**Hand-over: mirrored sideboard for hotel suites**

I visited a contractor who fits out hotel suites and private dining rooms. They need a mirrored sideboard: a free-standing cabinet with drawer space over a closed cupboard. Staff serve from the top, keep cutlery apart from linen in the drawer space, and store bottles and glasses below. The rooms have black stone counters and brass-coloured fittings, and the piece must look at home beside them. They expect to take 200 a year.

**Room and handling**
- Closed, at most 1000 mm wide and 600 mm from wall to foremost point. Serving height 750 to 950 mm.
- Nothing that opens may reach more than 500 mm beyond the closed front.
- At most 105 kg empty; two people move it with a trolley.
- Flat masonry walls without skirting, which we may drill. Floors are wet-mopped and up to 3 mm out of level under the cabinet.
- Indoors, 15 to 30 °C, 30 to 70% humidity. Hot dishes (80 °C) and wet glasses stand on the top.

**Use**
- A drawer takes folded linen 300 x 380 mm, stacked 120 mm high, and pulls out at least 400 mm.
- Any door opens at least 90°.
- 300 mm bottles stand on one cupboard level while 200 mm glasses stand on the other.
- Spread loads: top 50 kg, shelf 20 kg, cupboard floor 30 kg, any drawer 10 kg. The loaded shelf may sag 3 mm at most.
- Any handle takes a 100 N pull, or a 100 N hand leaning on it, once the cabinet is installed.
- Gaps between shut fronts are even, and 4 mm at most.

**Safety**
- Before it is installed, it must stay upright with everything open and 10 kg in every drawer.
- Once installed, it must not tip when a 25 kg child hangs on an open drawer.
- Broken mirror glass must stay on its front.

---

The hard part is balance. This is a shallow cabinet with heavy glass fronts that all move forward when opened, and a child may hang on one of them. I settle the layout first, then come back to that.

**Layout inside the limits**

One wide door would sweep nearly 900 mm into the room, against the 500 allowed, so the cupboard gets two doors of 440 mm. One wide drawer would also fit, but its box would be about 815 mm wide and only 456 deep, and would tend to rack when pulled off centre. It would also mix cutlery with linen. I take two drawers, lined up with the doors.

Full-extension slides 450 mm long give 450 mm of travel, between the 400 needed and the 500 allowed. They set the depth: a 456 mm box, 463 mm inside the case, 475 mm over the case sides. The height adds up from the floor: glides 6, base 25, bottom 25, cupboard 571, deck 18, drawer bay 176, sub-top 18, stone 18, in all 857 mm.

**The top**

Beside real stone counters a printed laminate would look wrong, so the top is black marble, bought cut and polished, 900 x 508 x 18 mm and 22 kg. A 30 mm slab would weigh 37 kg. It could span by itself, but the divider and wall fixings would still need a panel under it. With 50 kg on top the 18 mm slab sees 708 N x 841 / 8 = 74 Nm, or 2.7 MPa over its section even if the panel below gave no help. That is modest for sound marble, of which ASTM C503 asks 7 MPa. The slab is bonded with elastic adhesive to an 18 mm plywood sub-top.

**Case and shelf**

The sides (22 mm), bottom (25), deck (18) and divider (25) are MDF, which lacquers smoothly. At 200 a year they are cut on a CNC router from stock sheet, with no tooling of their own. Glued 8 mm dowels join them. A 6 mm back is glued into grooves in the sides and bottom and screwed to the deck and sub-top, so it stops the case racking.

The divider carries a slide on each face. Each screw bites 11.8 mm, so two opposed tips take 23.6 of its 25 mm. In an 18 mm board they would collide.

The shelf decides its own material. Under 20 kg plus its own weight, an 18 mm MDF shelf would sag about 3.4 mm at once (E 2.5 GPa) and creep further. Plywood at 7 GPa sags about 1.2 mm. It lies on four steel pins at any of three heights. At the lowest there is 333 mm above it and 220 below, for bottles and glasses.

**Mirrored fronts**

Glass bonded to a bare board would leave its edges open to knocks. Each front is therefore an 18 mm MDF core, 1 mm foam tape, a 3 mm mirror with a 0.2 mm safety film, and a frame of folded strip whose lip stands 0.5 mm clear of the glass. That makes 23.5 mm. The strip is 0.8 mm stainless steel, laser-cut, folded and mitred, with a brass-coloured vapour-deposited finish.

The doors need cup hinges made for thick doors. Their 35 mm bores are 13 mm deep and leave 5 mm of core. A door weighs about 6 kg and hangs on two soft-closing hinges rated 8 kg a pair, which open to 105°.

A knob screwed down on the mirror would load the glass. Instead an aluminium sleeve, bonded in the core, runs from a washer at the back to 2.8 mm beyond the glass. The M4 screw clamps washer, sleeve and knob, and a soft ring fills the gap under the knob. A 100 N lean at the knob's tip acts 25 mm from the core: 2500 Nmm on the sleeve's 46 mm³ is 54 MPa. The knobs are turned from free-cutting brass.

**Drawer boxes**

The boxes are 15 mm plywood, 382 mm wide and 150 high, with half-blind dovetails cut on the router. A pull on the knob tries to draw the front off the sides, and the tails lock in just that direction. The inside measures 352 x 426 mm, with 134 mm above the bottom. Each front is held by four screws in 8 mm holes under wide washers, so it can be set 2 mm each way to even the gaps.

**Standing up**

The base is a welded frame of 50 x 25 x 2 mm stainless tube. A board plinth would stand in the mop water; this keeps the lowest board 31 mm off the floor. The frame reaches 26 mm in front of the case, under the fronts, and the glides sit beneath its outer walls. That puts the tipping line as far forward as the fronts allow.

With both doors open and 10 kg in each open drawer, I estimate about 70 Nm still holding the cabinet upright. A 25 kg child on an open drawer acts 0.46 m beyond the front glides: 245 N x 0.46 = 113 Nm. Ballast at the back would take nearly 10 kg just to break even. So two steel angle brackets go under the sub-top, each screwed through the back and a spacer into a wall plug. The missing 43 Nm at 0.8 m height is 54 N, or 27 N a bracket.

**Putting it together**

The slides go on the sides and divider while these are flat. Divider, deck and sub-top are joined first, then glued between the sides together with the bottom. The back slides down its grooves from above, so it must go in before the stone. Base, glides, stone, pins and shelf follow. On site the case is levelled and screwed to the wall with the drawers out. Drawers and doors are built up complete and fitted last.

**Check against the brief**

- Closed size: met. 900 mm wide, 857 high, 525 from wall to knob tips.
- Reach when open: met, 450 mm at the drawers, or 470 from shut front to open knob tip, against 500; the doors reach less.
- Mass: met by calculation. Roughly 55 kg of board, 22 of stone, 5 of glass and 10 of metal come to a little over 90 kg.
- Floor and damp: level met; the glides screw out 4 mm. Only steel and nylon stand in the mop water; how the lacquered boards hold up at 70% humidity is to be tested.
- Hot dishes and wet glasses: met by the stone, though wine and lemon will dull its polish. The contractor has yet to say whether that will do or black granite is wanted.
- Drawer room and travel: met, 352 x 426 x 134 mm and 450 mm. At full travel the last 21 mm inside stays under the stone's front edge.
- Door opening: met, 105°.
- Bottles and glasses: met, 333 and 220 mm.
- Spread loads: met by calculation for the top and shelf; the cupboard floor and the 6 mm drawer bottoms are to be tested. The slides are rated 45 kg a pair. Cabinet and loads come to about 213 kg on four glides rated 150 kg each. With everything open the front two carry about 75 kg each. A child hanging on one drawer adds nearly 40 kg to the nearer one. That makes about 115 kg, which would overload a 100 kg glide by about 15%.
- Shelf sag: met by calculation, about 1.2 mm at once and 2.4 when creep has doubled it, against 3.
- Handle loads: not shown yet. The screw's clamping adds to the sleeve's 54 MPa, so its alloy and the tightening torque have to be set to suit. A 6 kg door and a 10 kg hand make twice the hinges' rating by weight, and about three times by moment, since the knob sits near the free edge: the maker must confirm that overload, or stronger hinges go in. The sleeve's seat in the MDF core, the hinges and the extended slides are to be tested under a pull and a leaning hand.
- Gaps: met, 3 mm between fronts as drawn; the drawer fronts and hinges adjust to keep them so.
- Upright before installation: met by estimate, to be tested.
- Child on a drawer: if one bracket took all 54 N, 15 mm below its fold, its 40 x 2 mm leg would see 810 Nmm / 26.7 mm³ = 30 MPa, which is modest for steel. The wall plugs, and the slides with that load at their tips, are to be tested. The child bends the slides like some 50 kg spread in the drawer, past their 45, so heavier ones are needed unless their maker clears this.
- Broken glass: film, tape and lip are there to hold it; to be tested.

Some weak spots stay open. Unanchored, with everything open and the drawers loaded, a 100 N pull on a drawer at its stop, or about 150 N down on its front, would tip the cabinet. It must be screwed to the wall before use, and the drawers kept out until then. The doors use three quarters of their hinges' rating. Each shut door meets a single bumper near its upper free corner and needs a second near the lower one, and the knob screws' heads show inside the doors.

design.py (build123d, millimetres) builds the pieces and their assembly, and ends with product, the parts list, where each made piece names the folder of its shop programs. Its other words: bodies: what moves as one, the first standing still; joins: how the copies of a body hold; joints: a tree, each at 0 in the pose drawn; stops: copies that meet at the end of a range; loops: pins that close a linkage; order: each copy with the way it comes from, and how far; show: about six seconds of the product at work; carries: the load of its use; yearly: how many are made in a year; spec: the ratings, loads, sizes and flows of such a product. Part 1 of 2:

FILE: design.py
"""Sideboard with a marble top, two mirrored drawers and two mirrored doors."""
from math import radians, sqrt, tan

from build123d import *


# Case. Its front edges lie on y = 0; heights are from the floor.
CASE_W, CASE_D, CASE_H = 885, 475, 808  # the outer faces of sides and back are plain
SIDE_T, BOTTOM_T, PANEL_T, ARRIS = 22, 25, 18, 1
DIVIDER_T = 25  # takes slide screws from both faces
BACK_T, BACK_INSET = 6, 12
GROOVE_W, GROOVE_DEEP, GROOVE_PLAY = 6.4, 8, 0.5
TOP_W, TOP_T, TOP_NOSE, TOP_R = 900, 18, 33, 2
GLIDE_D, GLIDE_H, GLIDE_X = 20, 6, 412  # levelling glides, which screw out 4 further
GLIDE_M, GLIDE_PITCH, GLIDE_STUD, GLIDE_PAD, GLIDE_AF = 8, 1.25, 21, 5, 17
NUT_HOLE, NUT_BODY, NUT_NECK, NUT_L, NUT_THREAD = 11, 10.9, 9, 16.4, 8  # M8 rivet nut
NUT_HEAD_D, NUT_HEAD_T = 12, 0.6
BASE_H, BASE_NOSE = 25, 26
TUBE_W, TUBE_WALL, TUBE_R = 50, 2, 2.5
GLIDE_OFF = (TUBE_W - GLIDE_D) / 2  # from the tube's middle, so that the glide bears under the outer wall
CUPBOARD_H = 571
INNER_W = CASE_W - 2 * SIDE_T
INNER_D = CASE_D - BACK_INSET
BASE_D = CASE_D + BASE_NOSE
CASE_Z = GLIDE_H + BASE_H
FLOOR_Z = CASE_Z + BOTTOM_T
DECK_Z = FLOOR_Z + CUPBOARD_H + PANEL_T  # upper face
TOP_Z = CASE_Z + CASE_H
DIVIDER_H = TOP_Z - PANEL_T - DECK_Z
BACK_Z = FLOOR_Z - GROOVE_DEEP
BACK_W, BACK_H = INNER_W + 2 * (GROOVE_DEEP - GROOVE_PLAY), TOP_Z - BACK_Z - 1

# Dowels and screws of the case
DOWEL_D, DOWEL_L, DOWEL_IN_FACE, DOWEL_IN_EDGE = 8, 30, 12, 20
DOWEL_Y, DIVIDER_DOWEL_Y = (40, 168, 296, 424), (40, 168, 424)  # the divider's are uneven, so that it can't go in back to front
DOWEL_Z = (FLOOR_Z - BOTTOM_T / 2, DECK_Z - PANEL_T / 2, TOP_Z - PANEL_T / 2)
PILOT_D, PILOT_DEEP, CLEAR_D = 2.7, 15, 4.5
SCREW_X = (-320, 0, 320)  # across the back and along the base
BACK_PILOT_D, BACK_PILOT_DEEP, BACK_CLEAR_D, BACK_SINK_D = 2, 21, 3.5, 6  # for 3 mm screws, which don't split an 18 edge
BASE_SCREW_OFF, ACCESS_D = 14, 14  # from the tube's middle; the driver's hole in its lower wall
BASE_RAIL_Y = (TUBE_W / 2 - BASE_NOSE, CASE_D - TUBE_W / 2)
BASE_SCREWS = [(x, y) for y in (BASE_RAIL_Y[0] + BASE_SCREW_OFF, BASE_RAIL_Y[1] - BASE_SCREW_OFF) for x in SCREW_X]
BACK_SCREWS = [(x, z - BACK_Z) for z in DOWEL_Z[1:] for x in SCREW_X]

# Anti-tip brackets, one behind each drawer, screwed up into the sub-top and through the back to the wall; the glides carry the weight
BRACKET_X, BRACKET_L, BRACKET_T, BRACKET_PITCH, BRACKET_REACH = 220, 40, 2, 20, 30
WALL_CLEAR_D, WALL_DROP = 5.5, 15
SPACER_D, SPACER_BORE, SPACER_L = 10, 5.3, 10  # fills the gap between back and wall
PLUG_D, PLUG_BORE, PLUG_L = 8, 3.6, 40
BRACKET_HOLES = [(s * BRACKET_PITCH / 2, -BRACKET_REACH) for s in (-1, 1)]
BRACKET_PILOTS = [(s * BRACKET_X + x, INNER_D + y) for s in (-1, 1) for x, y in BRACKET_HOLES]
WALL_SCREWS = [(s * BRACKET_X, TOP_Z - PANEL_T - WALL_DROP - BACK_Z) for s in (-1, 1)]

# Shelf, on 5 mm cabinet pins in rows 37 from front and back
SHELF_Z, SHELF_PITCH, SHELF_INSET, SHELF_PLAY = FLOOR_Z + 270, 50, 5, 2
PIN_D, PIN_L, PIN_IN, PIN_COLLAR_D, PIN_COLLAR_T, PIN_HOLE_DEEP, PIN_ROW = 5, 16, 7.5, 7, 1.5, 9.5, 37
PIN_Y = (PIN_ROW, INNER_D - PIN_ROW)
NOTCH_W, NOTCH_L = 6, 8  # keeps the shelf from sliding out
SHELF_W, SHELF_D = INNER_W - 2 * SHELF_PLAY, INNER_D - SHELF_INSET - SHELF_PLAY

# Fronts: a core and a mirror in a frame of folded strip
FRONT_W, DOOR_H, DRAWER_H, GAP = 440, 600, 200, 3
CORE_T, GLASS_T, FILM_T, MIRROR_PLAY, MIRROR_HOLE = 18, 3, 0.2, 1, 10
TAPE_L, TAPE_W, TAPE_T, TAPE_PITCH = 420, 19, 1, 110  # strips of foam tape bed the mirror
TRIM_T, TRIM_R, TRIM_LIP, TRIM_LAND = 0.8, 0.8, 4, 0.2  # the land blunts the mitre's point
LIP_PLAY = 0.5  # keeps the steel off the glass
MIRROR_T = FILM_T + GLASS_T
MIRROR_FACE = CORE_T + TAPE_T + MIRROR_T  # from the core's back
FRONT_T = MIRROR_FACE + LIP_PLAY + TRIM_T
FRONT_X = (FRONT_W + GAP) / 2
DOOR_Z = CASE_Z + GAP + DOOR_H / 2
DRAWER_Z = DOOR_Z + DOOR_H / 2 + GAP + DRAWER_H / 2
DOOR_OPEN = 86.5
KNOB_D, KNOB_FOOT_D, KNOB_L, KNOB_DOME, KNOB_R, KNOB_INSET = 22, 11, 18, 2, 0.8, 45
KNOB_THREAD, KNOB_THREAD_DEEP, KNOB_DRILL, KNOB_DRILL_DEEP = 4, 11, 3.3, 13.5  # M4 knob screw
SLEEVE_D, SLEEVE_BORE, SLEEVE_L = 8, 4.3, 25  # runs from washer to knob, so that the screw clamps metal only
SEAT_D = 8.2  # the sleeve is bonded in this bore through the core
CUSHION_D, CUSHION_T = 12, 3  # soft ring between knob and glass, squeezed 0.2
WASHER_D, WASHER_T, WASHER_BORE = 12, 1, 4.3
BUMPER_D, BUMPER_X = 7, 10.5
BUMPER_Z = DECK_Z - PANEL_T + ARRIS + BUMPER_D / 2 + 0.5
DRAWER_BUMPER_X = FRONT_W / 2 - 6

# Four-bar cup hinge for thick doors: 35 mm bore, 48 mm cup screws, plate on the 37 x 32 cabinet pattern
HINGE_INSET = 70
HINGE_Z = (FLOOR_Z + HINGE_INSET, FLOOR_Z + CUPBOARD_H - HINGE_INSET)
CUP_D, CUP_DEEP, CUP_PLAY, CUP_RIM = 35, 12.5, 0.5, 6  # the rim is measured from the door's edge
CUP_BORE_DEEP = CUP_DEEP + CUP_PLAY
POCKET_L, POCKET_W, POCKET_DEEP = 30.2, 14.6, 12  # the links fold into it
FLANGE_L, FLANGE_T, CUP_SCREW_PITCH, CUP_SCREW_OFF = 62, 2, 48, 6
PLATE_Y, PLATE_PITCH, PLATE_T, HINGE_OPEN = 37, 32, 2, 105
HINGE_HOLE, HINGE_SINK_D, HINGE_PILOT_D, HINGE_PILOT_DEEP = 4.2, 7, 2.3, 14.5  # for 3.5 mm screws
ARM_L, ARM_W, ARM_H, NOSE_W, NOSE_R = 50, 17, 18, 14, 2.6
LINK_W, LINK_T, LINK_EYE_D, LINK_PIN_D = 11, 2.5, 4.5, 2.5
# Each link's pin in the arm, its pin in the shut cup, and its bow; x from the shut door's back, z from the side's inner face
INNER_LINK = (Vector(5.5, 0, 10), Vector(0, 0, -10), 3)
OUTER_LINK = (Vector(-4.5, 0, 14.5), Vector(-4.5, 0, -5.5), 6)
LINKS = (INNER_LINK, OUTER_LINK)
OVERLAY = FRONT_X + FRONT_W / 2 - INNER_W / 2
CUP_OFF = CUP_RIM + CUP_D / 2 - OVERLAY  # from the side's inner face, into the opening
CUP_X = FRONT_W / 2 - CUP_RIM - CUP_D / 2

# Ball-bearing slide 45 x 450, 12.7 thick
SLIDE_L, SLIDE_H, SLIDE_MID_H, SLIDE_IN_H, SLIDE_T, SLIDE_WALL = 450, 45, 37.4, 29.8, 12.7, 1.2
SLIDE_ROOM = 13
SLIDE_BALL, SLIDE_BALL_Z = 3.5, 7.6
SLIDE_CASE_Y, SLIDE_BOX_Y = (37, 229, 421), (35, 225, 415)
SLIDE_SCREW_L, SLIDE_PILOT_DEEP = 13, 12  # short, so that the tips don't meet in the divider
STOP_L, STOP_Y, CATCH_L, CATCH_W = 3, 9, 40, 5  # end stops, and the drawer rail's release catch
STOP_X = -STOP_L - SLIDE_L / 2

# Drawer box with half-blind dovetails
BOX_T, BOX_H, BOX_GROOVE_DEEP, BOX_LIP = 15, 150, 6, 9.5
BOX_STEP = 1  # a rebate in back and sub-front: the sides are clamped against its step, which sets the box's width
BOX_SEAT_T, BOX_SEAT_L = 14, 2  # there the sides are cut to thickness, since 15 plywood runs from 14.3 to 15.3
TAIL_PITCH, TAIL_W, TAIL_L, TAIL_T, TAIL_SLOPE, TAIL_R = 25, 14, 10, 6, 8, 2
TAIL_PLAY, TAIL_END_PLAY = 0.1, 0.3
TAIL_NECK = TAIL_W - 2 * TAIL_L * tan(radians(TAIL_SLOPE))
TAIL_COUNT = BOX_H // TAIL_PITCH
BOX_W = (INNER_W - DIVIDER_T) / 2 - 2 * SLIDE_ROOM
BOX_L = SLIDE_L + 2 * GAP
BOX_X = (INNER_W + DIVIDER_T) / 4
BOX_Z = DECK_Z + DIVIDER_H / 2  # midway, so that the divider fits either way up
BOX_GROOVE_Y = BOX_LIP + (GROOVE_W - BOX_H) / 2  # runs out behind the lowest tail
SHOULDER_X = BOX_L / 2 - BOX_T + BOX_STEP
BOX_BOTTOM_W, BOX_BOTTOM_L = (size - 2 * (BOX_T - BOX_GROOVE_DEEP + GROOVE_PLAY) for size in (BOX_W, BOX_L))
BOX_PILOTS = [(y - SLIDE_L / 2, 0) for y in SLIDE_BOX_Y]
DIVIDER_PILOTS = [(0, y) for y in SLIDE_CASE_Y]
FRONT_SCREWS = [(x, y) for x in (-140, 140) for y in (-40, 40)]
FRONT_HOLE_D, FRONT_WASHER_D, FRONT_WASHER_T = 8, 16, 1.2  # wide holes: the front is set up to 2 each way, then clamped
KNOB_ACCESS_D = 28  # clears the knob's washer, which lies off the box's middle, wherever the front is set
SUBFRONT_KNOB = (0, DRAWER_Z - BOX_Z)
SUBFRONT_SCREWS = [(x, y + DRAWER_Z - BOX_Z) for x, y in FRONT_SCREWS]
CORE_PILOTS = [(x + BOX_X - FRONT_X, y) for x, y in FRONT_SCREWS]

LEFT, RIGHT = 1, -1  # the way from that side toward the middle
HANDS = (LEFT, RIGHT)
DOWN = (Align.CENTER, Align.CENTER, Align.MAX)
UP = (Align.CENTER, Align.CENTER, Align.MIN)


# Routed panels lie with their routed face on z = 0 and their thickness below it.
def side_holes(hand):
    """Diameter, depth and places of each kind of hole in a side."""
    holes = {
        "dowel": (DOWEL_D, DOWEL_IN_FACE, [(y, z) for z in DOWEL_Z for y in DOWEL_Y]),
        "shelf pin": (PIN_D, PIN_HOLE_DEEP, [(y, SHELF_Z + k * SHELF_PITCH) for y in PIN_Y for k in (-1, 0, 1)]),
        "hinge pilot": (HINGE_PILOT_D, HINGE_PILOT_DEEP, [(PLATE_Y, z + s * PLATE_PITCH / 2) for z in HINGE_Z for s in (-1, 1)]),
        "slide pilot": (PILOT_D, PILOT_DEEP, [(y, BOX_Z) for y in SLIDE_CASE_Y]),
    }
    return {kind: (d, deep, [(hand * y, z - CASE_Z) for y, z in places]) for kind, (d, deep, places) in holes.items()}


def side(hand):
    with BuildPart() as panel:
        with Locations((hand * CASE_D / 2, CASE_H / 2)):
            Box(CASE_D, CASE_H, SIDE_T, align=DOWN)
        with Locations((hand * (INNER_D + GROOVE_W / 2), CASE_H / 2)):
            Box(GROOVE_W, CASE_H, GROOVE_DEEP, align=DOWN, mode=Mode.SUBTRACT)
        for d, deep, places in side_holes(hand).values():
            with Locations(*places):
                Hole(d / 2, deep)
    return panel.part


def make_left_side():
    return side(LEFT)


def make_right_side():
    return side(RIGHT)


def end_dowels(length, thickness, rows):
    """Mouths of the dowel holes in both ends of a panel, each facing outward."""
    return [Plane((s * length / 2, y, -thickness / 2), z_dir=(s, 0, 0)) for s in (-1, 1) for y in rows]


def front_edges(panel):
    return panel.edges().filter_by(Axis.X).group_by(Axis.Y)[0].sort_by(Axis.Z)


def make_bottom():
    with BuildPart() as panel:
        with Locations((0, CASE_D / 2)):
            Box(INNER_W, CASE_D, BOTTOM_T, align=DOWN)
        chamfer(front_edges(panel)[-1], ARRIS)
        with Locations((0, INNER_D + GROOVE_W / 2)):
            Box(INNER_W, GROOVE_W, GROOVE_DEEP, align=DOWN, mode=Mode.SUBTRACT)
        with Locations(*end_dowels(INNER_W, BOTTOM_T, DOWEL_Y)):
            Hole(DOWEL_D / 2, DOWEL_IN_EDGE)
        with Locations(*[Plane((x, y, -BOTTOM_T), z_dir=(0, 0, -1)) for x, y in BASE_SCREWS]):
            Hole(PILOT_D / 2, PILOT_DEEP)
    return panel.part


def cross_panel():
    """What deck and sub-top have in common."""
    with BuildPart() as panel:
        with Locations((0, INNER_D / 2)):
            Box(INNER_W, INNER_D, PANEL_T, align=DOWN)
        with Locations(*[(0, y) for y in DIVIDER_DOWEL_Y]):
            Hole(DOWEL_D / 2, DOWEL_IN_FACE)
        with Locations(*end_dowels(INNER_W, PANEL_T, DOWEL_Y)):
            Hole(DOWEL_D / 2, DOWEL_IN_EDGE)
        with Locations(*[Plane((x, INNER_D, -PANEL_T / 2), z_dir=(0, 1, 0)) for x in SCREW_X]):
            Hole(BACK_PILOT_D / 2, BACK_PILOT_DEEP)
    return panel.part


def make_sub_top():  # carries the stone
    with BuildPart() as panel:
        add(cross_panel())
        with Locations(*BRACKET_PILOTS):
            Hole(PILOT_D / 2, PILOT_DEEP)
    return panel.part


def make_deck():
    with BuildPart() as panel:
        add(cross_panel())
        chamfer(front_edges(panel)[0], ARRIS)
    return panel.part


def make_divider():
    with BuildPart() as panel:
        with Locations((0, INNER_D / 2)):
            Box(DIVIDER_H, INNER_D, DIVIDER_T, align=DOWN)
        with Locations(*DIVIDER_PILOTS):
            Hole(PILOT_D / 2)
        with Locations(*end_dowels(DIVIDER_H, DIVIDER_T, DIVIDER_DOWEL_Y)):
            Hole(DOWEL_D / 2, DOWEL_IN_EDGE)
    return panel.part


def make_back():
    with BuildPart() as panel:
        with Locations((0, BACK_H / 2)):
            Box(BACK_W, BACK_H, BACK_T, align=DOWN)
        with Locations(*BACK_SCREWS):
            CounterSinkHole(BACK_CLEAR_D / 2, BACK_SINK_D / 2, counter_sink_angle=90)
        with Locations(*WALL_SCREWS):
            Hole(WALL_CLEAR_D / 2)
    return panel.part


def make_shelf():
    with BuildPart() as panel:
        with Locations((0, SHELF_INSET + SHELF_D / 2)):
            Box(SHELF_W, SHELF_D, PANEL_T, align=DOWN)
        chamfer(front_edges(panel), ARRIS)
        with BuildSketch():
            with Locations(*[(s * SHELF_W / 2, y) for s in (-1, 1) for y in PIN_Y]):
                SlotCenterToCenter(2 * NOTCH_L, NOTCH_W)
        extrude(amount=-PIN_D / 2, mode=Mode.SUBTRACT)
    return panel.part


def make_top():  # bought cut and polished
    with BuildPart() as slab:
        with Locations((0, (CASE_D - TOP_NOSE) / 2)):
            Box(TOP_W, CASE_D + TOP_NOSE, TOP_T, align=UP)
        fillet(slab.edges(), TOP_R)
    return slab.part


def base_rail(length):
    """Tube along x, mitred at both ends, its long face toward -y."""
    with BuildPart() as rail:
        with BuildSketch(Plane.YZ):
            RectangleRounded(TUBE_W, BASE_H, TUBE_R)
            RectangleRounded(TUBE_W - 2 * TUBE_WALL, BASE_H - 2 * TUBE_WALL, TUBE_R - TUBE_WALL, mode=Mode.SUBTRACT)
        extrude(amount=length / 2, both=True)
        for s in (-1, 1):
            split(bisect_by=Plane((s * (length - TUBE_W) / 2, 0, 0), z_dir=(-s, -1, 0)))
    return rail.part


def make_base_long_rail():
    with BuildPart() as rail:
        add(base_rail(CASE_W))
        with Locations(*[(x, BASE_SCREW_OFF, BASE_H / 2) for x in SCREW_X]):
            Hole(CLEAR_D / 2, TUBE_WALL)
        with Locations(*[(x, BASE_SCREW_OFF) for x in SCREW_X]):
            Cylinder(ACCESS_D / 2, BASE_H, align=DOWN, mode=Mode.SUBTRACT)
        with Locations((-GLIDE_X, -GLIDE_OFF), (GLIDE_X, -GLIDE_OFF)):
            Cylinder(NUT_HOLE / 2, BASE_H, align=DOWN, mode=Mode.SUBTRACT)
    return rail.part


def make_base_short_rail():
    return base_rail(BASE_D)


def make_drawer_side():
    with BuildPart() as wall:
        Box(2 * SHOULDER_X, BOX_H, BOX_T, align=DOWN)
        with PolarLocations(SHOULDER_X, 2):
            Box(2 * BOX_SEAT_L, BOX_H, BOX_T - BOX_SEAT_T, align=DOWN, mode=Mode.SUBTRACT)
        with BuildSketch(Plane.XY.offset(-BOX_T)) as tails:
            Rectangle(2 * SHOULDER_X, BOX_H)
            neck, end = TAIL_NECK / 2 - TAIL_PLAY, SHOULDER_X + TAIL_L - TAIL_END_PLAY
            tip = neck + (end - SHOULDER_X) * tan(radians(TAIL_SLOPE))
            with GridLocations(0, TAIL_PITCH, 1, TAIL_COUNT):
                Polygon((SHOULDER_X, -neck), (end, -tip), (end, tip), (SHOULDER_X, neck), align=None)
                Polygon((-SHOULDER_X, neck), (-end, tip), (-end, -tip), (-SHOULDER_X, -neck), align=None)
            fillet([v for v in tails.vertices() if abs(v.X) < end - 1 and abs(v.Y) < BOX_H / 2 - 1], TAIL_R)
        extrude(amount=TAIL_T)
        with Locations((0, BOX_GROOVE_Y)):
            Box(BOX_L, GROOVE_W, BOX_GROOVE_DEEP, align=DOWN, mode=Mode.SUBTRACT)
        with Locations(*[Plane((x, y, -BOX_T), z_dir=(0, 0, -1)) for x, y in BOX_PILOTS]):
            Hole(PILOT_D / 2, SLIDE_PILOT_DEEP)
    return wall.part


def make_drawer_back():
    with BuildPart() as socket:  # round-ended as the dovetail cutter leaves it, its mouth eased for the tail's root
        with BuildSketch(Plane.YZ) as section:
            Polygon((-TAIL_W / 2, -TAIL_L), (TAIL_W / 2, -TAIL_L), (TAIL_NECK / 2, 0), (-TAIL_NECK / 2, 0), align=None)
            mouth = TAIL_NECK / 2 + TAIL_R
            Polygon((0, -mouth), (mouth, 0), (-mouth, 0), align=None)
        extrude(section.sketch, amount=TAIL_T, dir=(1, 0, 0))
        revolve(split(section.sketch, Plane.XZ, mode=Mode.PRIVATE), Axis.Z)
    with BuildPart() as wall:
        Box(BOX_W, BOX_H, BOX_T, align=DOWN)
        with PolarLocations((BOX_W - BOX_SEAT_T) / 2, 2):
            Box(BOX_SEAT_T, BOX_H, BOX_STEP, align=DOWN, mode=Mode.SUBTRACT)
        with Locations((0, 0, -BOX_STEP)), PolarLocations(BOX_W / 2 - TAIL_T, 2), GridLocations(0, TAIL_PITCH, 1, TAIL_COUNT):
            add(socket.part, mode=Mode.SUBTRACT)
        with Locations((0, BOX_GROOVE_Y)):
            Box(BOX_W, GROOVE_W, BOX_GROOVE_DEEP, align=DOWN, mode=Mode.SUBTRACT)
    return wall.part


def make_drawer_sub_front():
    with BuildPart() as wall:
        add(make_drawer_back())
        with Locations(*SUBFRONT_SCREWS):
            Hole(FRONT_HOLE_D / 2)
        with Locations(SUBFRONT_KNOB):
            Hole(KNOB_ACCESS_D / 2)
    return wall.part


def make_drawer_bottom():
    with BuildPart() as panel:
        Box(BOX_BOTTOM_W, BOX_BOTTOM_L, BACK_T, align=UP)
    return panel.part


def make_drawer_core():
    with BuildPart() as core:
        Box(FRONT_W - 2 * TRIM_T, DRAWER_H - 2 * TRIM_T, CORE_T, align=DOWN)
        Hole(SEAT_D / 2)
        with Locations(*CORE_PILOTS):
            Hole(PILOT_D / 2, PILOT_DEEP)
    return core.part


def door_knob(hand):
    return -hand * (FRONT_W / 2 - KNOB_INSET), DOOR_H / 2 - KNOB_INSET


def door_cups(hand):
    return [(hand * CUP_X, z - DOOR_Z) for z in HINGE_Z]


def door_pilots(hand):
    return [(x - hand * CUP_SCREW_OFF, y + s * CUP_SCREW_PITCH / 2) for x, y in door_cups(hand) for s in (-1, 1)]


def door_core(hand):
    with BuildPart() as core:
        Box(FRONT_W - 2 * TRIM_T, DOOR_H - 2 * TRIM_T, CORE_T, align=DOWN)
        with Locations(*door_cups(hand)):
            Hole(CUP_D / 2, CUP_BORE_DEEP)
        with Locations(*door_pilots(hand)):
            Hole(HINGE_PILOT_D / 2, HINGE_PILOT_DEEP)
        with Locations(door_knob(hand)):
            Hole(SEAT_D / 2)
    return core.part


def make_left_door_core():
    return door_core(LEFT)


def make_right_door_core():
    return door_core(RIGHT)


def make_mirror(height, knob):  # bought cut, drilled and filmed; the doors are faced like the drawers
    with BuildPart() as glass:
        Box(FRONT_W - 2 * (TRIM_T + MIRROR_PLAY), height - 2 * (TRIM_T + MIRROR_PLAY), MIRROR_T, align=DOWN)
        with Locations(knob):
            Hole(MIRROR_HOLE / 2)
    return glass.part

def trim(length):
    """Strip along x: a web on the core's edge and a lip over the glass, mitred right through the fold."""
    with BuildPart() as strip:
        with BuildSketch(Plane.YZ) as section:
            Polygon((0, 0), (FRONT_T, 0), (FRONT_T, TRIM_LIP), (FRONT_T - TRIM_T, TRIM_LIP), (FRONT_T - TRIM_T, TRIM_T), (0, TRIM_T), align=None)
            fillet(section.vertices().sort_by_distance((FRONT_T, 0, 0))[0], TRIM_R + TRIM_T)
            fillet(section.vertices().sort_by_distance((FRONT_T - TRIM_T, TRIM_T, 0))[0], TRIM_R)
        extrude(amount=length / 2 - TRIM_LAND, both=True)
        for s in (-1, 1):
            split(bisect_by=Plane((s * length / 2, 0, 0), z_dir=(-s, 0, -1)))
    return strip.part


def make_trim_rail():
    return trim(FRONT_W)


def make_door_stile():
    return trim(DOOR_H)


def make_drawer_stile():
    return trim(DRAWER_H)


def make_knob():
    with BuildPart() as knob:
        with BuildSketch(Plane.XZ) as half:
            with BuildLine():
                Polyline((0, KNOB_L), (0, 0), (KNOB_FOOT_D / 2, 0), (KNOB_D / 2, KNOB_L - KNOB_DOME))
                TangentArc((0, KNOB_L), (KNOB_D / 2, KNOB_L - KNOB_DOME), tangent=(1, 0))
            make_face()
            fillet(half.vertices().sort_by(Axis.X)[-1], KNOB_R)
        revolve(axis=Axis.Z)
        Cylinder(KNOB_THREAD / 2, KNOB_THREAD_DEEP, align=UP, mode=Mode.SUBTRACT)
        Cylinder(KNOB_DRILL / 2, KNOB_DRILL_DEEP, align=UP, mode=Mode.SUBTRACT)
    return knob.part


# Bought parts
def hinge_pins(places, length):
    with BuildPart() as pins:
        with Locations(*places):
            Cylinder(LINK_PIN_D / 2, length, rotation=(90, 0, 0))
    return pins.part


def make_hinge_arm():
    """Plate on z = 0, the shut door's back on x = 0."""
    plate_x, pins = GAP + PLATE_Y, [pin for pin, _, _ in LINKS]
    front, tip = plate_x + 20 - ARM_L, OUTER_LINK[0]
    with BuildPart() as arm:
        with BuildSketch(), Locations((plate_x, 0)):
            SlotOverall(PLATE_PITCH + 14, 14, rotation=90)
        extrude(amount=PLATE_T)
        with Locations((plate_x, -PLATE_PITCH / 2, PLATE_T), (plate_x, PLATE_PITCH / 2, PLATE_T)):
            CounterSinkHole(HINGE_HOLE / 2, HINGE_SINK_D / 2, counter_sink_angle=90)
        with Locations((front + ARM_L / 2, 0)):
            Box(ARM_L, ARM_W, ARM_H, align=UP)
        fillet(arm.edges().filter_by(Axis.X).group_by(Axis.Z)[-1], 1.5)
        with Locations((plate_x - 17, 0, ARM_H), (plate_x + 8, 0, ARM_H)):  # screws for side gap and depth
            Cylinder(3.2, 1.6)
            Box(5, 1, 1.6, mode=Mode.SUBTRACT)
        with BuildSketch(Plane.XZ):  # two cheeks carry the links' pins
            Polygon((tip.X, tip.Z + NOSE_R), (tip.X, tip.Z - NOSE_R), (front, ARM_H / 4), (front, tip.Z + NOSE_R), align=None)
            with Locations((tip.X, tip.Z)):
                Circle(NOSE_R)
        extrude(amount=NOSE_W / 2, both=True)
        Box(2 * front, LINK_W + 0.2, ARM_H, align=UP, mode=Mode.SUBTRACT)
        add(hinge_pins(pins, NOSE_W))
    return arm.part


def make_hinge_cup():
    with BuildPart() as cup:
        with BuildSketch(Plane.YZ):
            with Locations((0, CUP_OFF)):
                Circle(CUP_D / 2 + 1)
            with Locations((0, CUP_OFF + CUP_SCREW_OFF)):
                SlotOverall(FLANGE_L, 13)
            with Locations((0, CUP_OFF - CUP_D / 2)):  # open toward the door's edge, where the rim stops the inner link
                Rectangle(POCKET_W, CUP_D, mode=Mode.SUBTRACT)
        extrude(amount=FLANGE_T)
        with Locations(Plane.YZ), Locations((0, CUP_OFF)):
            Cylinder((CUP_D - CUP_PLAY) / 2, CUP_DEEP, align=DOWN)
            Box(POCKET_W, POCKET_L, 2 * POCKET_DEEP, mode=Mode.SUBTRACT)
            with Locations(*[(s * CUP_SCREW_PITCH / 2, CUP_SCREW_OFF, FLANGE_T) for s in (-1, 1)]):
                CounterSinkHole(HINGE_HOLE / 2, HINGE_SINK_D / 2, counter_sink_angle=90)
        add(hinge_pins([pin for _, pin, _ in LINKS], POCKET_W + 2))
    return cup.part


def make_hinge_link(arm_pin, cup_pin, bow):
    """Along x, from its pin in the arm."""
    eyes = (0, 0), ((cup_pin - arm_pin).length, 0)
    with BuildPart() as link:
        with BuildSketch():
            with BuildLine(mode=Mode.PRIVATE):
                spine = SagittaArc(*eyes, bow)
            SlotArc(spine, LINK_T)
            with Locations(*eyes):
                Circle(LINK_EYE_D / 2)
        extrude(amount=LINK_W / 2, both=True)
        with Locations(eyes[1]):  # this eye fills the pocket, and bears the door's weight
            Cylinder(LINK_EYE_D / 2, POCKET_W - 0.2)
        with Locations(*eyes):
            Hole(LINK_PIN_D / 2 + 0.03)
    return link.part


def slide_channel(height, web, lip, turned, back, front):
    """A slide's rail along -x, its edges turned in over the balls."""
    with BuildPart() as rail:
        with BuildSketch(Plane.YZ.offset(back)), Locations((0, (web + lip) / 2)):
            Rectangle(height, abs(lip - web))
            Rectangle(height - 2 * SLIDE_WALL, abs(lip - web) - 2 * SLIDE_WALL, mode=Mode.SUBTRACT)
            with Locations((0, SLIDE_WALL if web < lip else -SLIDE_WALL)):
                Rectangle(height - 2 * SLIDE_WALL - 2 * turned, abs(lip - web), mode=Mode.SUBTRACT)
        extrude(amount=front - back)
        fillet(rail.edges().filter_by(Axis.X).group_by(Axis.Z)[0 if web < lip else -1], SLIDE_WALL)
    return rail.part


def ball_rows(x, outer, inner):
    return [Location((x, s * (outer + inner - 2 * SLIDE_WALL) / 4, SLIDE_BALL_Z), (0, 90, 0)) for s in (-1, 1)]


def make_slide_cabinet_rail():
    with BuildPart() as rail:
        add(slide_channel(SLIDE_H, 0, SLIDE_T - 1.8, 1.5, -SLIDE_L, 0))
        with Locations(*ball_rows(-SLIDE_L / 2, SLIDE_H, SLIDE_MID_H)):
            Cylinder(SLIDE_BALL / 2 + 0.05, SLIDE_L + 1, mode=Mode.SUBTRACT)
        with Locations((SLIDE_WALL / 2 - SLIDE_L, 0)):  # back stop
            Box(SLIDE_WALL, SLIDE_H / 3, SLIDE_T - 3, align=UP)
        with Locations((-STOP_L / 2, STOP_Y, SLIDE_WALL)):  # front stop
            Box(STOP_L, CATCH_W, 1.8, align=UP)
        with Locations(*[(-y, 0, SLIDE_WALL) for y in SLIDE_CASE_Y]):
            Hole(CLEAR_D / 2)
    return rail.part


def make_slide_middle_rail():
    with BuildPart() as rail:
        add(slide_channel(SLIDE_MID_H, 3.4, SLIDE_T - 1.4, 1.5, 3 - SLIDE_L, 0))
        with Locations(*[(-y, 0, 4) for y in SLIDE_CASE_Y]):  # lets the cabinet's screws through
            Hole(5)
        with Locations(*ball_rows(-0.74 * SLIDE_L, SLIDE_H, SLIDE_MID_H), *ball_rows(-0.26 * SLIDE_L, SLIDE_MID_H, SLIDE_IN_H)):
            Cylinder(SLIDE_BALL / 2, 0.44 * SLIDE_L)
        with Locations((STOP_X - STOP_L / 2, STOP_Y, 3.4)):  # meets the cabinet rail's front stop
            Box(STOP_L, CATCH_W, 1.8, align=DOWN)
        with Locations((-STOP_L / 2, STOP_Y, 3.4)):  # stops the drawer rail's catch
            Box(STOP_L, CATCH_W, 5.6, align=UP)
    return rail.part


def make_slide_drawer_rail():
    with BuildPart() as rail:
        add(slide_channel(SLIDE_IN_H, SLIDE_ROOM, 5.2, 0, 3 - SLIDE_L, 0))
        with Locations(*ball_rows(-SLIDE_L / 2, SLIDE_MID_H, SLIDE_IN_H)):
            Cylinder(SLIDE_BALL / 2 + 0.05, SLIDE_L + 1, mode=Mode.SUBTRACT)
        with BuildSketch(Plane.XZ.offset(-STOP_Y)):  # sprung catch: rides in over the stop, and is pressed to free the drawer
            Polygon((STOP_X - CATCH_L, 12.1), (STOP_X - CATCH_L, 11.5), (STOP_X, 7.8), (STOP_X, 8.4), align=None)
        extrude(amount=CATCH_W / 2, both=True)
        with Locations(*[(-y, 0, SLIDE_ROOM) for y in SLIDE_BOX_Y]):
            Hole(CLEAR_D / 2)
    return rail.part


def turned(*outline):
    with BuildPart() as part:
        with BuildSketch(Plane.XZ):
            Polygon(*outline, align=None)
        revolve(axis=Axis.Z)
    return part.part


def make_wood_screw(d, length):
    return turned((0, 0), (0, -length), (0.15, -length), (d / 2, 1.2 * d - length), (d / 2, -d / 2), (d, 0))


def make_pan_screw(d, length, head_d, head_h, point=0):
    with BuildPart() as screw:
        Cylinder(head_d / 2, head_h, align=UP)
        fillet(screw.edges().sort_by(Axis.Z)[-1], head_h * 0.6)
        with Locations((0, 0, head_h)):  # cross recess
            Box(d, 0.8, head_h / 2, align=DOWN, mode=Mode.SUBTRACT)
            Box(0.8, d, head_h / 2, align=DOWN, mode=Mode.SUBTRACT)
        add(turned((0, 0), (0, -length), (0.4 if point else d / 2 - 0.5, -length), (d / 2, (point or 0.5) - length), (d / 2, 0)))
    return screw.part


def make_dowel():
    with BuildPart() as dowel:
        with Locations((0, 0, 1 - DOWEL_IN_FACE)):
            Cylinder(DOWEL_D / 2 - 0.04, DOWEL_L, align=UP)
        chamfer(dowel.edges().filter_by(GeomType.CIRCLE), 1)
    return dowel.part


def make_shelf_pin():
    with BuildPart() as pin:
        with Locations((0, 0, -PIN_IN)):
            Cylinder(PIN_D / 2, PIN_L, align=UP)
        chamfer(pin.edges().filter_by(GeomType.CIRCLE), 0.5)
        Cylinder(PIN_COLLAR_D / 2, PIN_COLLAR_T, align=UP)
    return pin.part


def make_sleeve():
    with BuildPart() as sleeve:
        Cylinder(SLEEVE_D / 2, SLEEVE_L, align=UP)
        chamfer(sleeve.edges().filter_by(GeomType.CIRCLE), 0.2)
        Hole(SLEEVE_BORE / 2)
        chamfer(sleeve.edges().filter_by(GeomType.CIRCLE).sort_by(SortBy.RADIUS)[:2], 0.15)
    return sleeve.part


def make_ring(d, bore, thickness):
    with BuildPart() as ring:
        Cylinder(d / 2, thickness, align=UP)
        Hole(bore / 2)
    return ring.part


def make_tape():
    with BuildPart() as tape:
        Box(TAPE_L, TAPE_W, TAPE_T, align=DOWN)
    return tape.part


def make_bumper():
    with BuildPart() as bumper:
        Cone(BUMPER_D / 2 - 0.6, BUMPER_D / 2, GAP, align=DOWN)
        fillet(bumper.edges().sort_by(Axis.Z)[0], 1.5)
    return bumper.part


def make_rivet_nut():
    with BuildPart() as nut:
        Cylinder(NUT_HEAD_D / 2, NUT_HEAD_T, align=UP)
        Cylinder(NUT_BODY / 2, NUT_L, align=DOWN)
        chamfer(nut.faces().sort_by(Axis.Z)[0].edges(), 0.4)
        with Locations((0, 0, -NUT_L / 2 - 0.3)), PolarLocations(NUT_BODY / 2, 24):  # straight knurl
            Box(0.3, 0.06 * NUT_BODY, NUT_L - 0.6, mode=Mode.SUBTRACT)
        Hole(GLIDE_M / 2)
        with Locations((0, 0, NUT_THREAD - NUT_L)):  # the neck that folds
            Cylinder(NUT_NECK / 2, NUT_L, align=UP, mode=Mode.SUBTRACT)
    return nut.part


def make_glide():  # the nylon pad, with flats for a spanner
    with BuildPart() as pad:
        Cylinder(GLIDE_D / 2, 1.5, align=UP)
        chamfer(pad.edges().sort_by(Axis.Z)[0], 0.6)
        with BuildSketch():
            RegularPolygon(GLIDE_AF / 2, 6, major_radius=False)
        extrude(amount=GLIDE_PAD)
        with Locations((0, 0, GLIDE_PAD)):
            Hole(GLIDE_M / 2, GLIDE_PAD / 2)
    return pad.part


def make_glide_stud():
    with BuildPart() as stud:
        with Locations((0, 0, GLIDE_PAD / 2)):
            Cylinder(GLIDE_M / 2, GLIDE_PAD / 2 + GLIDE_STUD, align=UP)
        chamfer(stud.edges().sort_by(Axis.Z)[-1], 0.75)
    return stud.part


def make_wall_bracket():
    """One leg under z = 0, the other in front of y = 0."""
    with BuildPart() as bracket:
        with BuildSketch(Plane.YZ) as section:
            Polygon((0, 0), (-BRACKET_L, 0), (-BRACKET_L, -BRACKET_T), (-BRACKET_T, -BRACKET_T), (-BRACKET_T, -BRACKET_L), (0, -BRACKET_L), align=None)
            fillet(section.vertices().sort_by_distance((0, 0, 0))[0], 2 * BRACKET_T)
            fillet(section.vertices().sort_by_distance((-BRACKET_T, -BRACKET_T, 0))[0], BRACKET_T)
        extrude(amount=BRACKET_L / 2, both=True)
        with Locations(*BRACKET_HOLES):
            Hole(CLEAR_D / 2)
        with Locations(Plane.XZ), Locations((0, -WALL_DROP)):
            Hole(WALL_CLEAR_D / 2)
    return bracket.part


# Places
def facing(origin, x_dir, z_dir):
    return Plane(origin, x_dir, z_dir).location


def on_side(hand, y, z):
    return facing((-hand * INNER_W / 2, y, z), (0, 1, 0), (hand, 0, 0))


def on_front(x, y, z):
    """Facing into the case, as the back of a shut front does."""
    return facing((x, y, z), (-1, 0, 0), (0, 1, 0))


def cup_pose(angle):
    """Where the two links hold the cup when the door is open by this angle, seen from the arm."""
    turn = Rot(Y=-angle)
    p, q = (arm_pin - (turn * Pos(cup_pin)).position for arm_pin, cup_pin, _ in LINKS)
    a, b = ((cup_pin - arm_pin).length for arm_pin, cup_pin, _ in LINKS)
    apart, toward = (q - p).length, (q - p).normalized()
    along = (a ** 2 - b ** 2 + apart ** 2) / (2 * apart)
    return Pos(p + toward * along + Vector(0, -1, 0).cross(toward) * sqrt(a ** 2 - along ** 2)) * turn


def link_way(link, angle):
    return (cup_pose(angle) * Pos(link[1])).position - link[0]


def link_pose(link):
    return facing(link[0], link_way(link, DOOR_OPEN), (0, 1, 0))


def swing(hand):
    arm = on_side(hand, -GAP, DOOR_Z)
    return arm * cup_pose(DOOR_OPEN) * arm.inverse()


def tape_rows(height):
    count = height // TAPE_PITCH + 1
    return [(k - (count - 1) / 2) * TAPE_PITCH for k in range(count)]


DRAWERS = [on_front(-hand * FRONT_X, -GAP, DRAWER_Z) for hand in HANDS]
DOORS = [swing(hand) * on_front(-hand * FRONT_X, -GAP, DOOR_Z) for hand in HANDS]
FRONTS = [(place, DRAWER_H) for place in DRAWERS] + [(place, DOOR_H) for place in DOORS]
KNOBS = DRAWERS + [place * Pos(door_knob(hand)) for place, hand in zip(DOORS, HANDS)]
ARMS = [on_side(hand, -GAP, z) for hand in HANDS for z in HINGE_Z]
BOXES = [Pos(-hand * BOX_X, BOX_L / 2 - GAP, BOX_Z) for hand in HANDS]
SUBFRONTS = [box * on_front(0, BOX_T - BOX_L / 2, 0) for box in BOXES]
SLIDES = [facing((-hand * BOX_X - s * (BOX_W / 2 + SLIDE_ROOM), 0, BOX_Z), (0, -1, 0), (s, 0, 0)) for hand in HANDS for s in HANDS]
BACK = on_front(0, INNER_D + BACK_T, BACK_Z)
BASE = Pos(0, (CASE_D - BASE_NOSE) / 2, GLIDE_H + BASE_H / 2)
GLIDES = [Pos(s * GLIDE_X, y) for y in (BASE_RAIL_Y[0] - GLIDE_OFF, BASE_RAIL_Y[1] + GLIDE_OFF) for s in (-1, 1)]
BRACKETS = [Pos(s * BRACKET_X, INNER_D, TOP_Z - PANEL_T) for s in (-1, 1)]


def on_edge(turn, size):
    return Rot(Z=turn) * Pos(0, -size / 2) * Rot(X=-90)


if __name__ == "__main__":
    long_rail, short_rail, dowel = make_base_long_rail(), make_base_short_rail(), make_dowel()
    rivet_nut, glide, glide_stud, bracket = make_rivet_nut(), make_glide(), make_glide_stud(), make_wall_bracket()
    drawer_side, drawer_back, sub_front = make_drawer_side(), make_drawer_back(), make_drawer_sub_front()
    drawer_bottom, drawer_core, drawer_mirror = make_drawer_bottom(), make_drawer_core(), make_mirror(DRAWER_H, (0, 0))
    trim_rail, door_stile, drawer_stile, tape = make_trim_rail(), make_door_stile(), make_drawer_stile(), make_tape()
    knob, sleeve, bumper, shelf_pin = make_knob(), make_sleeve(), make_bumper(), make_shelf_pin()
    arm, cup, inner_link, outer_link = make_hinge_arm(), make_hinge_cup(), make_hinge_link(*INNER_LINK), make_hinge_link(*OUTER_LINK)
    cabinet_rail, middle_rail, drawer_rail = make_slide_cabinet_rail(), make_slide_middle_rail(), make_slide_drawer_rail()
    washer, front_washer = make_ring(WASHER_D, WASHER_BORE, WASHER_T), make_ring(FRONT_WASHER_D, WASHER_BORE, FRONT_WASHER_T)
    cushion, spacer = make_ring(CUSHION_D, SLEEVE_D, CUSHION_T), make_ring(SPACER_D, SPACER_BORE, SPACER_L)
    hinge_screw, back_screw = make_wood_screw(3.5, 16), make_wood_screw(3, 25)
    knob_screw, slide_screw = make_pan_screw(4, 35, 8, 3.1), make_pan_screw(4, SLIDE_SCREW_L, 8, 1.8, point=3)
    base_screw, front_screw = (make_pan_screw(3.9, length, 7.4, 3.2, point=3.1) for length in (16, 30))
    wall_screw, plug = make_pan_screw(4.8, 70, 9.1, 4, point=3.8), make_ring(PLUG_D, PLUG_BORE, PLUG_L)
    assembly = Compound(children=[
        facing((-INNER_W / 2, 0, CASE_Z), (0, 1, 0), (1, 0, 0)) * make_left_side(),  # Left side-1
        facing((INNER_W / 2, 0, CASE_Z), (0, -1, 0), (-1, 0, 0)) * make_right_side(),  # Right side-1
        Pos(Z=FLOOR_Z) * make_bottom(),  # Bottom-1
        Pos(Z=DECK_Z) * make_deck(),  # Deck-1
        Pos(Z=TOP_Z - PANEL_T) * Rot(Y=180) * make_sub_top(),  # Sub-top-1
        Pos(-DIVIDER_T / 2, 0, DECK_Z + DIVIDER_H / 2) * Rot(Y=-90) * make_divider(),  # Divider-1
        BACK * make_back(),  # Back-1
        Pos(Z=TOP_Z) * make_top(),  # Marble top-1
        Pos(Z=SHELF_Z) * Rot(Y=180) * make_shelf(),  # Shelf-1
        *[on_side(hand, y, SHELF_Z) * shelf_pin for hand in HANDS for y in PIN_Y],  # Shelf pin
        *[on_side(hand, y, z) * dowel for hand in HANDS for z in DOWEL_Z for y in DOWEL_Y],  # Dowel
        *[Pos(0, y, DECK_Z) * dowel for y in DIVIDER_DOWEL_Y],  # Dowel
        *[Pos(0, y, TOP_Z - PANEL_T) * Rot(Y=180) * dowel for y in DIVIDER_DOWEL_Y],  # Dowel
        *[BASE * Rot(Z=turn) * Pos(Y=(TUBE_W - BASE_D) / 2) * long_rail for turn in (0, 180)],  # Base long rail
        *[BASE * Rot(Z=turn) * Pos(Y=(TUBE_W - CASE_W) / 2) * short_rail for turn in (-90, 90)],  # Base short rail
        *[Pos(x, y, CASE_Z - TUBE_WALL) * Rot(X=180) * base_screw for x, y in BASE_SCREWS],  # Base screw
        *[place * Pos(Z=GLIDE_H) * Rot(X=180) * rivet_nut for place in GLIDES],  # Rivet nut
        *[place * glide for place in GLIDES],  # Glide
        *[place * glide_stud for place in GLIDES],  # Glide stud
        *[place * bracket for place in BRACKETS],  # Wall bracket
        *[place * Pos(x, y, -BRACKET_T) * Rot(X=180) * base_screw for place in BRACKETS for x, y in BRACKET_HOLES],  # Bracket screw
        *[place * Pos(0, -BRACKET_T, -WALL_DROP) * Rot(X=90) * wall_screw for place in BRACKETS],  # Wall screw
        *[place * Pos(0, BACK_T, -WALL_DROP) * Rot(X=-90) * spacer for place in BRACKETS],  # Wall spacer
        *[place * Pos(0, BACK_T + SPACER_L, -WALL_DROP) * Rot(X=-90) * plug for place in BRACKETS],  # Wall plug
        *[place * sub_front for place in SUBFRONTS],  # Drawer sub-front
        *[box * Rot(Z=180) * on_front(0, BOX_T - BOX_L / 2, 0) * drawer_back for box in BOXES],  # Drawer back
        *[box * Rot(Z=turn) * on_front(0, BOX_T - BOX_W / 2, 0) * drawer_side for box in BOXES for turn in (-90, 90)],  # Drawer side

        *[box * Pos(Z=BOX_GROOVE_Y - GROOVE_W / 2) * drawer_bottom for box in BOXES],  # Drawer bottom
        *[place * Rot(Z=turn) * drawer_core for place, turn in zip(DRAWERS, (0, 180))],  # Drawer core
        *[place * Pos(Z=MIRROR_T - MIRROR_FACE) * drawer_mirror for place in DRAWERS],  # Drawer mirror
        DOORS[0] * make_left_door_core(),  # Left door core-1
        DOORS[1] * make_right_door_core(),  # Right door core-1
        DOORS[0] * Pos(Z=MIRROR_T - MIRROR_FACE) * make_mirror(DOOR_H, door_knob(LEFT)),  # Left door mirror-1
        DOORS[1] * Pos(Z=MIRROR_T - MIRROR_FACE) * make_mirror(DOOR_H, door_knob(RIGHT)),  # Right door mirror-1
        *[place * Pos(0, y, -CORE_T) * tape for place, height in FRONTS for y in tape_rows(height)],  # Mirror tape
        *[place * on_edge(turn, height) * trim_rail for place, height in FRONTS for turn in (0, 180)],  # Trim rail
        *[place * on_edge(turn, FRONT_W) * drawer_stile for place in DRAWERS for turn in (-90, 90)],  # Drawer stile
        *[place * on_edge(turn, FRONT_W) * door_stile for place in DOORS for turn in (-90, 90)],  # Door stile
        *[place * Pos(Z=-SLEEVE_L) * Rot(X=180) * knob for place in KNOBS],  # Knob
        *[place * Pos(Z=-SLEEVE_L) * sleeve for place in KNOBS],  # Knob sleeve
        *[place * Pos(Z=-MIRROR_FACE - CUSHION_T) * cushion for place in KNOBS],  # Knob cushion
        *[place * washer for place in KNOBS],  # Knob washer
        *[place * Pos(Z=WASHER_T) * knob_screw for place in KNOBS],  # Knob screw
        *[place * arm for place in ARMS],  # Hinge arm
        *[place * cup_pose(DOOR_OPEN) * cup for place in ARMS],  # Hinge cup
        *[place * link_pose(INNER_LINK) * inner_link for place in ARMS],  # Hinge inner link
        *[place * link_pose(OUTER_LINK) * outer_link for place in ARMS],  # Hinge outer link
        *[place * Pos(GAP + PLATE_Y, s * PLATE_PITCH / 2, PLATE_T) * hinge_screw for place in ARMS for s in (-1, 1)],  # Hinge screw
        *[place * Pos(x, y, FLANGE_T) * hinge_screw for place, hand in zip(DOORS, HANDS) for x, y in door_pilots(hand)],  # Hinge screw
        *[place * cabinet_rail for place in SLIDES],  # Slide cabinet rail
        *[place * middle_rail for place in SLIDES],  # Slide middle rail
        *[place * drawer_rail for place in SLIDES],  # Slide drawer rail
        *[place * Pos(-y, 0, SLIDE_WALL) * slide_screw for place in SLIDES for y in SLIDE_CASE_Y],  # Slide screw
        *[place * Pos(-y, 0, SLIDE_ROOM - SLIDE_WALL) * Rot(X=180) * slide_screw for place in SLIDES for y in SLIDE_BOX_Y],  # Slide screw
        *[BACK * Pos(at) * back_screw for at in BACK_SCREWS],  # Back screw
        *[place * Pos(at) * front_washer for place in SUBFRONTS for at in SUBFRONT_SCREWS],  # Front washer
        *[place * Pos(x, y, FRONT_WASHER_T) * front_screw for place in SUBFRONTS for x, y in SUBFRONT_SCREWS],  # Front screw
        *[on_front(-hand * BUMPER_X, 0, BUMPER_Z) * bumper for hand in HANDS],  # Bumper
        *[place * Pos(s * DRAWER_BUMPER_X, 0) * Rot(X=180) * bumper for place in DRAWERS for s in (-1, 1)],  # Bumper
    ])


# The product
def copies(name, first, count=1):
    return [f"{name}-{first + k}" for k in range(count)]


def put(what, direction, travel=40):
    return {"put": what, "from": list(direction), "travel": travel}


def way(place, *direction):
    return list((place * Pos(*direction)).position - place.position)


X, Y, Z, MINUS_X, MINUS_Y, MINUS_Z = (1, 0, 0), (0, 1, 0), (0, 0, 1), (-1, 0, 0), (0, -1, 0), (0, 0, -1)
joins, bodies, joints, loops, stops, groups = [], {"case": []}, [], [], [], []


def front(k, name, core, mirror, stiles):
    """Joins of the k-th front, and the steps that build it."""
    place, rails = FRONTS[k][0], copies("Trim rail", 2 * k + 1, 2)
    tapes = copies("Mirror tape", 1 + sum(len(tape_rows(height)) for _, height in FRONTS[:k]), len(tape_rows(FRONTS[k][1])))
    joins.extend([tape, piece, "glue"] for tape in tapes for piece in (core, mirror))  # self-adhesive on both faces
    joins.extend([piece, core, "glue"] for piece in [*rails, *stiles, f"Knob sleeve-{k + 1}"])  # elastic adhesive on the trims, epoxy on the sleeve
    joins.append([f"Knob screw-{k + 1}", f"Knob-{k + 1}", "glue"])  # thread-locking compound, since a hand twists the knob
    return {"group": name, "steps": [
        {"put": [core]}, put(copies("Knob sleeve", k + 1), way(place, 0, 0, -1)), put(tapes, way(place, 0, 0, -1)), put([mirror], way(place, 0, 0, -1)),
        put(rails[:1], way(place, 0, -1, 0)), put(rails[1:], way(place, 0, 1, 0)),
        put(stiles[:1], way(place, -1, 0, 0)), put(stiles[1:], way(place, 1, 0, 0)),
        put(copies("Knob cushion", k + 1), way(place, 0, 0, -1)), put(copies("Knob washer", k + 1), way(place, 0, 0, 1)),
        put(copies("Knob screw", k + 1), way(place, 0, 0, 1)), put(copies("Knob", k + 1), way(place, 0, 0, -1))]}


def members(group):
    return [copy for step in group["steps"] for copy in step["put"] if copy[0] != "@"]


def drawn_out(name, travel):
    return {f"{name} {joint}": travel / 2 for joint in ("outer slide", "inner slide", "drawer")}


def door_turn(angle):
    """The door joint's value at this door angle: it counts from the inner links, which swing the other way."""
    return angle - DOOR_OPEN + link_way(INNER_LINK, DOOR_OPEN).get_signed_angle(link_way(INNER_LINK, angle), Vector(Y))


def fit_slide(k):
    inward = way(SLIDES[k], 0, 0, 1)
    return [put([f"Slide cabinet rail-{k + 1}", f"Slide middle rail-{k + 1}"], inward), put(copies("Slide screw", 3 * k + 1, 3), inward)]


for k, (hand, name) in enumerate(zip(HANDS, ("left", "right"))):
    n, Name = k + 1, name.capitalize()
    # drawer
    face = front(k, f"{name} drawer front", f"Drawer core-{n}", f"Drawer mirror-{n}", copies("Drawer stile", 2 * k + 1, 2))
    bumpers, walls, rails = copies("Bumper", 2 * k + 3, 2), copies("Drawer side", 2 * k + 1, 2), copies("Slide drawer rail", 2 * k + 1, 2)
    ends, bottom = [f"Drawer sub-front-{n}", f"Drawer back-{n}"], f"Drawer bottom-{n}"
    face["steps"].append(put(bumpers, Y))
    box = {"group": f"{name} drawer", "steps": [
        {"put": [bottom]}, put(ends[:1], MINUS_Y), put(ends[1:], Y), put(walls[:1], MINUS_X), put(walls[1:], X),
        put(rails[:1], MINUS_X), put(copies("Slide screw", 6 * k + 13, 3), MINUS_X), put(rails[1:], X), put(copies("Slide screw", 6 * k + 16, 3), X),
        put([f"@{name} drawer front"], MINUS_Y), put(copies("Front washer", 4 * k + 1, 4), Y), put(copies("Front screw", 4 * k + 1, 4), Y)]}
    joins += [[wall, end, "glue"] for wall in walls for end in ends] + [[bottom, wall, "glue"] for wall in walls + ends]
    joins += [[bumper, f"Drawer core-{n}", "glue"] for bumper in bumpers]  # self-adhesive
    outer, inner = (1, 2) if hand == LEFT else (4, 3)
    bodies[f"{name} outer middle rail"], bodies[f"{name} inner middle rail"] = copies("Slide middle rail", outer), copies("Slide middle rail", inner)
    bodies[f"{name} drawer"] = members(face) + members(box)
    for joint, on, moves, i in ((f"{name} outer slide", "case", f"{name} outer middle rail", outer),
                                (f"{name} drawer", f"{name} outer middle rail", f"{name} drawer", outer),
                                (f"{name} inner slide", "case", f"{name} inner middle rail", inner)):
        joints.append({"name": joint, "type": "slide", "on": on, "moves": moves, "at": list((SLIDES[i - 1] * Pos(Z=SLIDE_T / 2)).position),
                       "axis": MINUS_Y, "range": [0, SLIDE_L / 2]})
    joints[-1]["after"] = {f"{name} outer slide": SLIDE_L / 2}  # the drawer drags both middle rails along by their balls
    # The slides' own detents hold the drawer shut, and pressing their catches lets it out past the stop
    stops += [{"joint": f"{name} outer slide", "at": SLIDE_L / 2, "between": [f"Slide middle rail-{outer}", f"Slide cabinet rail-{outer}"]},
              {"joint": f"{name} inner slide", "at": SLIDE_L / 2, "between": [f"Slide middle rail-{inner}", f"Slide cabinet rail-{inner}"]},
              {"joint": f"{name} drawer", "at": SLIDE_L / 2, "between": [f"Slide drawer rail-{outer}", f"Slide middle rail-{outer}"]}]
    # door
    door = front(k + 2, f"{name} door", f"{Name} door core-1", f"{Name} door mirror-1", copies("Door stile", 2 * k + 1, 2))
    bodies[f"{name} door"] = members(door) + copies("Hinge cup", 2 * k + 1, 2) + copies("Hinge screw", 4 * k + 9, 4)
    door["steps"] += [put([f"Hinge {part}-{i}" for part in ("cup", "inner link", "outer link", "arm")], way(DOORS[k], 0, 0, 1)) for i in (2 * k + 1, 2 * k + 2)]
    door["steps"].append(put(copies("Hinge screw", 4 * k + 9, 4), way(DOORS[k], 0, 0, 1)))
    arm, axis = on_side(hand, -GAP, DOOR_Z), [0, 0, -hand]
    for link, (arm_pin, _, _) in zip(("inner link", "outer link"), LINKS):
        bodies[f"{name} {link}s"] = copies(f"Hinge {link}", 2 * k + 1, 2)
        joints.append({"name": f"{name} {link}s", "type": "hinge", "on": "case", "moves": f"{name} {link}s", "at": (arm * Pos(arm_pin)).position, "axis": axis})
    inner_pin, outer_pin = ((arm * cup_pose(DOOR_OPEN) * Pos(cup_pin)).position for _, cup_pin, _ in LINKS)
    # The door swings freely; over the last degrees the hinge's own spring and damper draw it onto its bumper
    joints.append({"name": f"{name} door", "type": "hinge", "on": f"{name} inner links", "moves": f"{name} door", "at": inner_pin, "axis": axis,
                   "range": [door_turn(0), door_turn(HINGE_OPEN)], "holds_by": "hand"})
    loops.append({"between": [f"{name} outer links", f"{name} door"], "at": outer_pin, "axis": axis})
    stops += [{"joint": f"{name} door", "at": door_turn(0), "between": [f"{Name} door core-1", f"Bumper-{n}"]},
              {"joint": f"{name} door", "at": door_turn(HINGE_OPEN), "between": [f"Hinge cup-{2 * k + 1}", f"Hinge inner link-{2 * k + 1}"]}]
    groups += [face, box, door]
    # case
    for level, panel in enumerate(("Bottom-1", "Deck-1", "Sub-top-1")):
        joins.append([panel, f"{Name} side-1", "glue"])
        joins += [[dowel, piece, "glue"] for dowel in copies("Dowel", 12 * k + 4 * level + 1, 4) for piece in (panel, f"{Name} side-1")]
    panel = ("Deck-1", "Sub-top-1")[k]
    joins += [[dowel, piece, "glue"] for dowel in copies("Dowel", 3 * k + 25, 3) for piece in (panel, "Divider-1")]
    joins += [["Divider-1", panel, "glue"], ["Back-1", f"{Name} side-1", "glue"], [f"Bumper-{n}", "Deck-1", "glue"]]
    joins += [["Shelf-1", pin, "rests"] for pin in copies("Shelf pin", 2 * k + 1, 2)]  # the pins slip in by hand; the shelf's ends keep them there
    joins += [[f"Base long rail-{n}", rail, "weld"] for rail in copies("Base short rail", 1, 2)]  # TIG, ground flush
    joins += [[nut, f"Base long rail-{n}", "crimp"] for nut in copies("Rivet nut", 2 * k + 1, 2)]
joins += [["Back-1", "Bottom-1", "glue"], ["Marble top-1", "Sub-top-1", "glue"]]

LACQUER, BRASS = "#202523 paint", "brass"
MIRROR = {"material": "glass", "finish": "chrome"}  # silvered on the back
ZINC = {"material": "zinc steel", "finish": "zinc steel"}
HINGE = {"bought": "concealed cup hinge 35 mm for thick doors, 21 mm overlay, soft-closing, 105 deg, 8 kg a pair", "material": "mild steel", "finish": "nickel"}
SLIDE = {"bought": "ball-bearing drawer slide 45 x 450 with hold-in detent and release catch, full extension, 45 kg", **ZINC}
GLIDE = {"bought": "low levelling glide M8 x 21, nylon pad 20 x 5, 150 kg"}
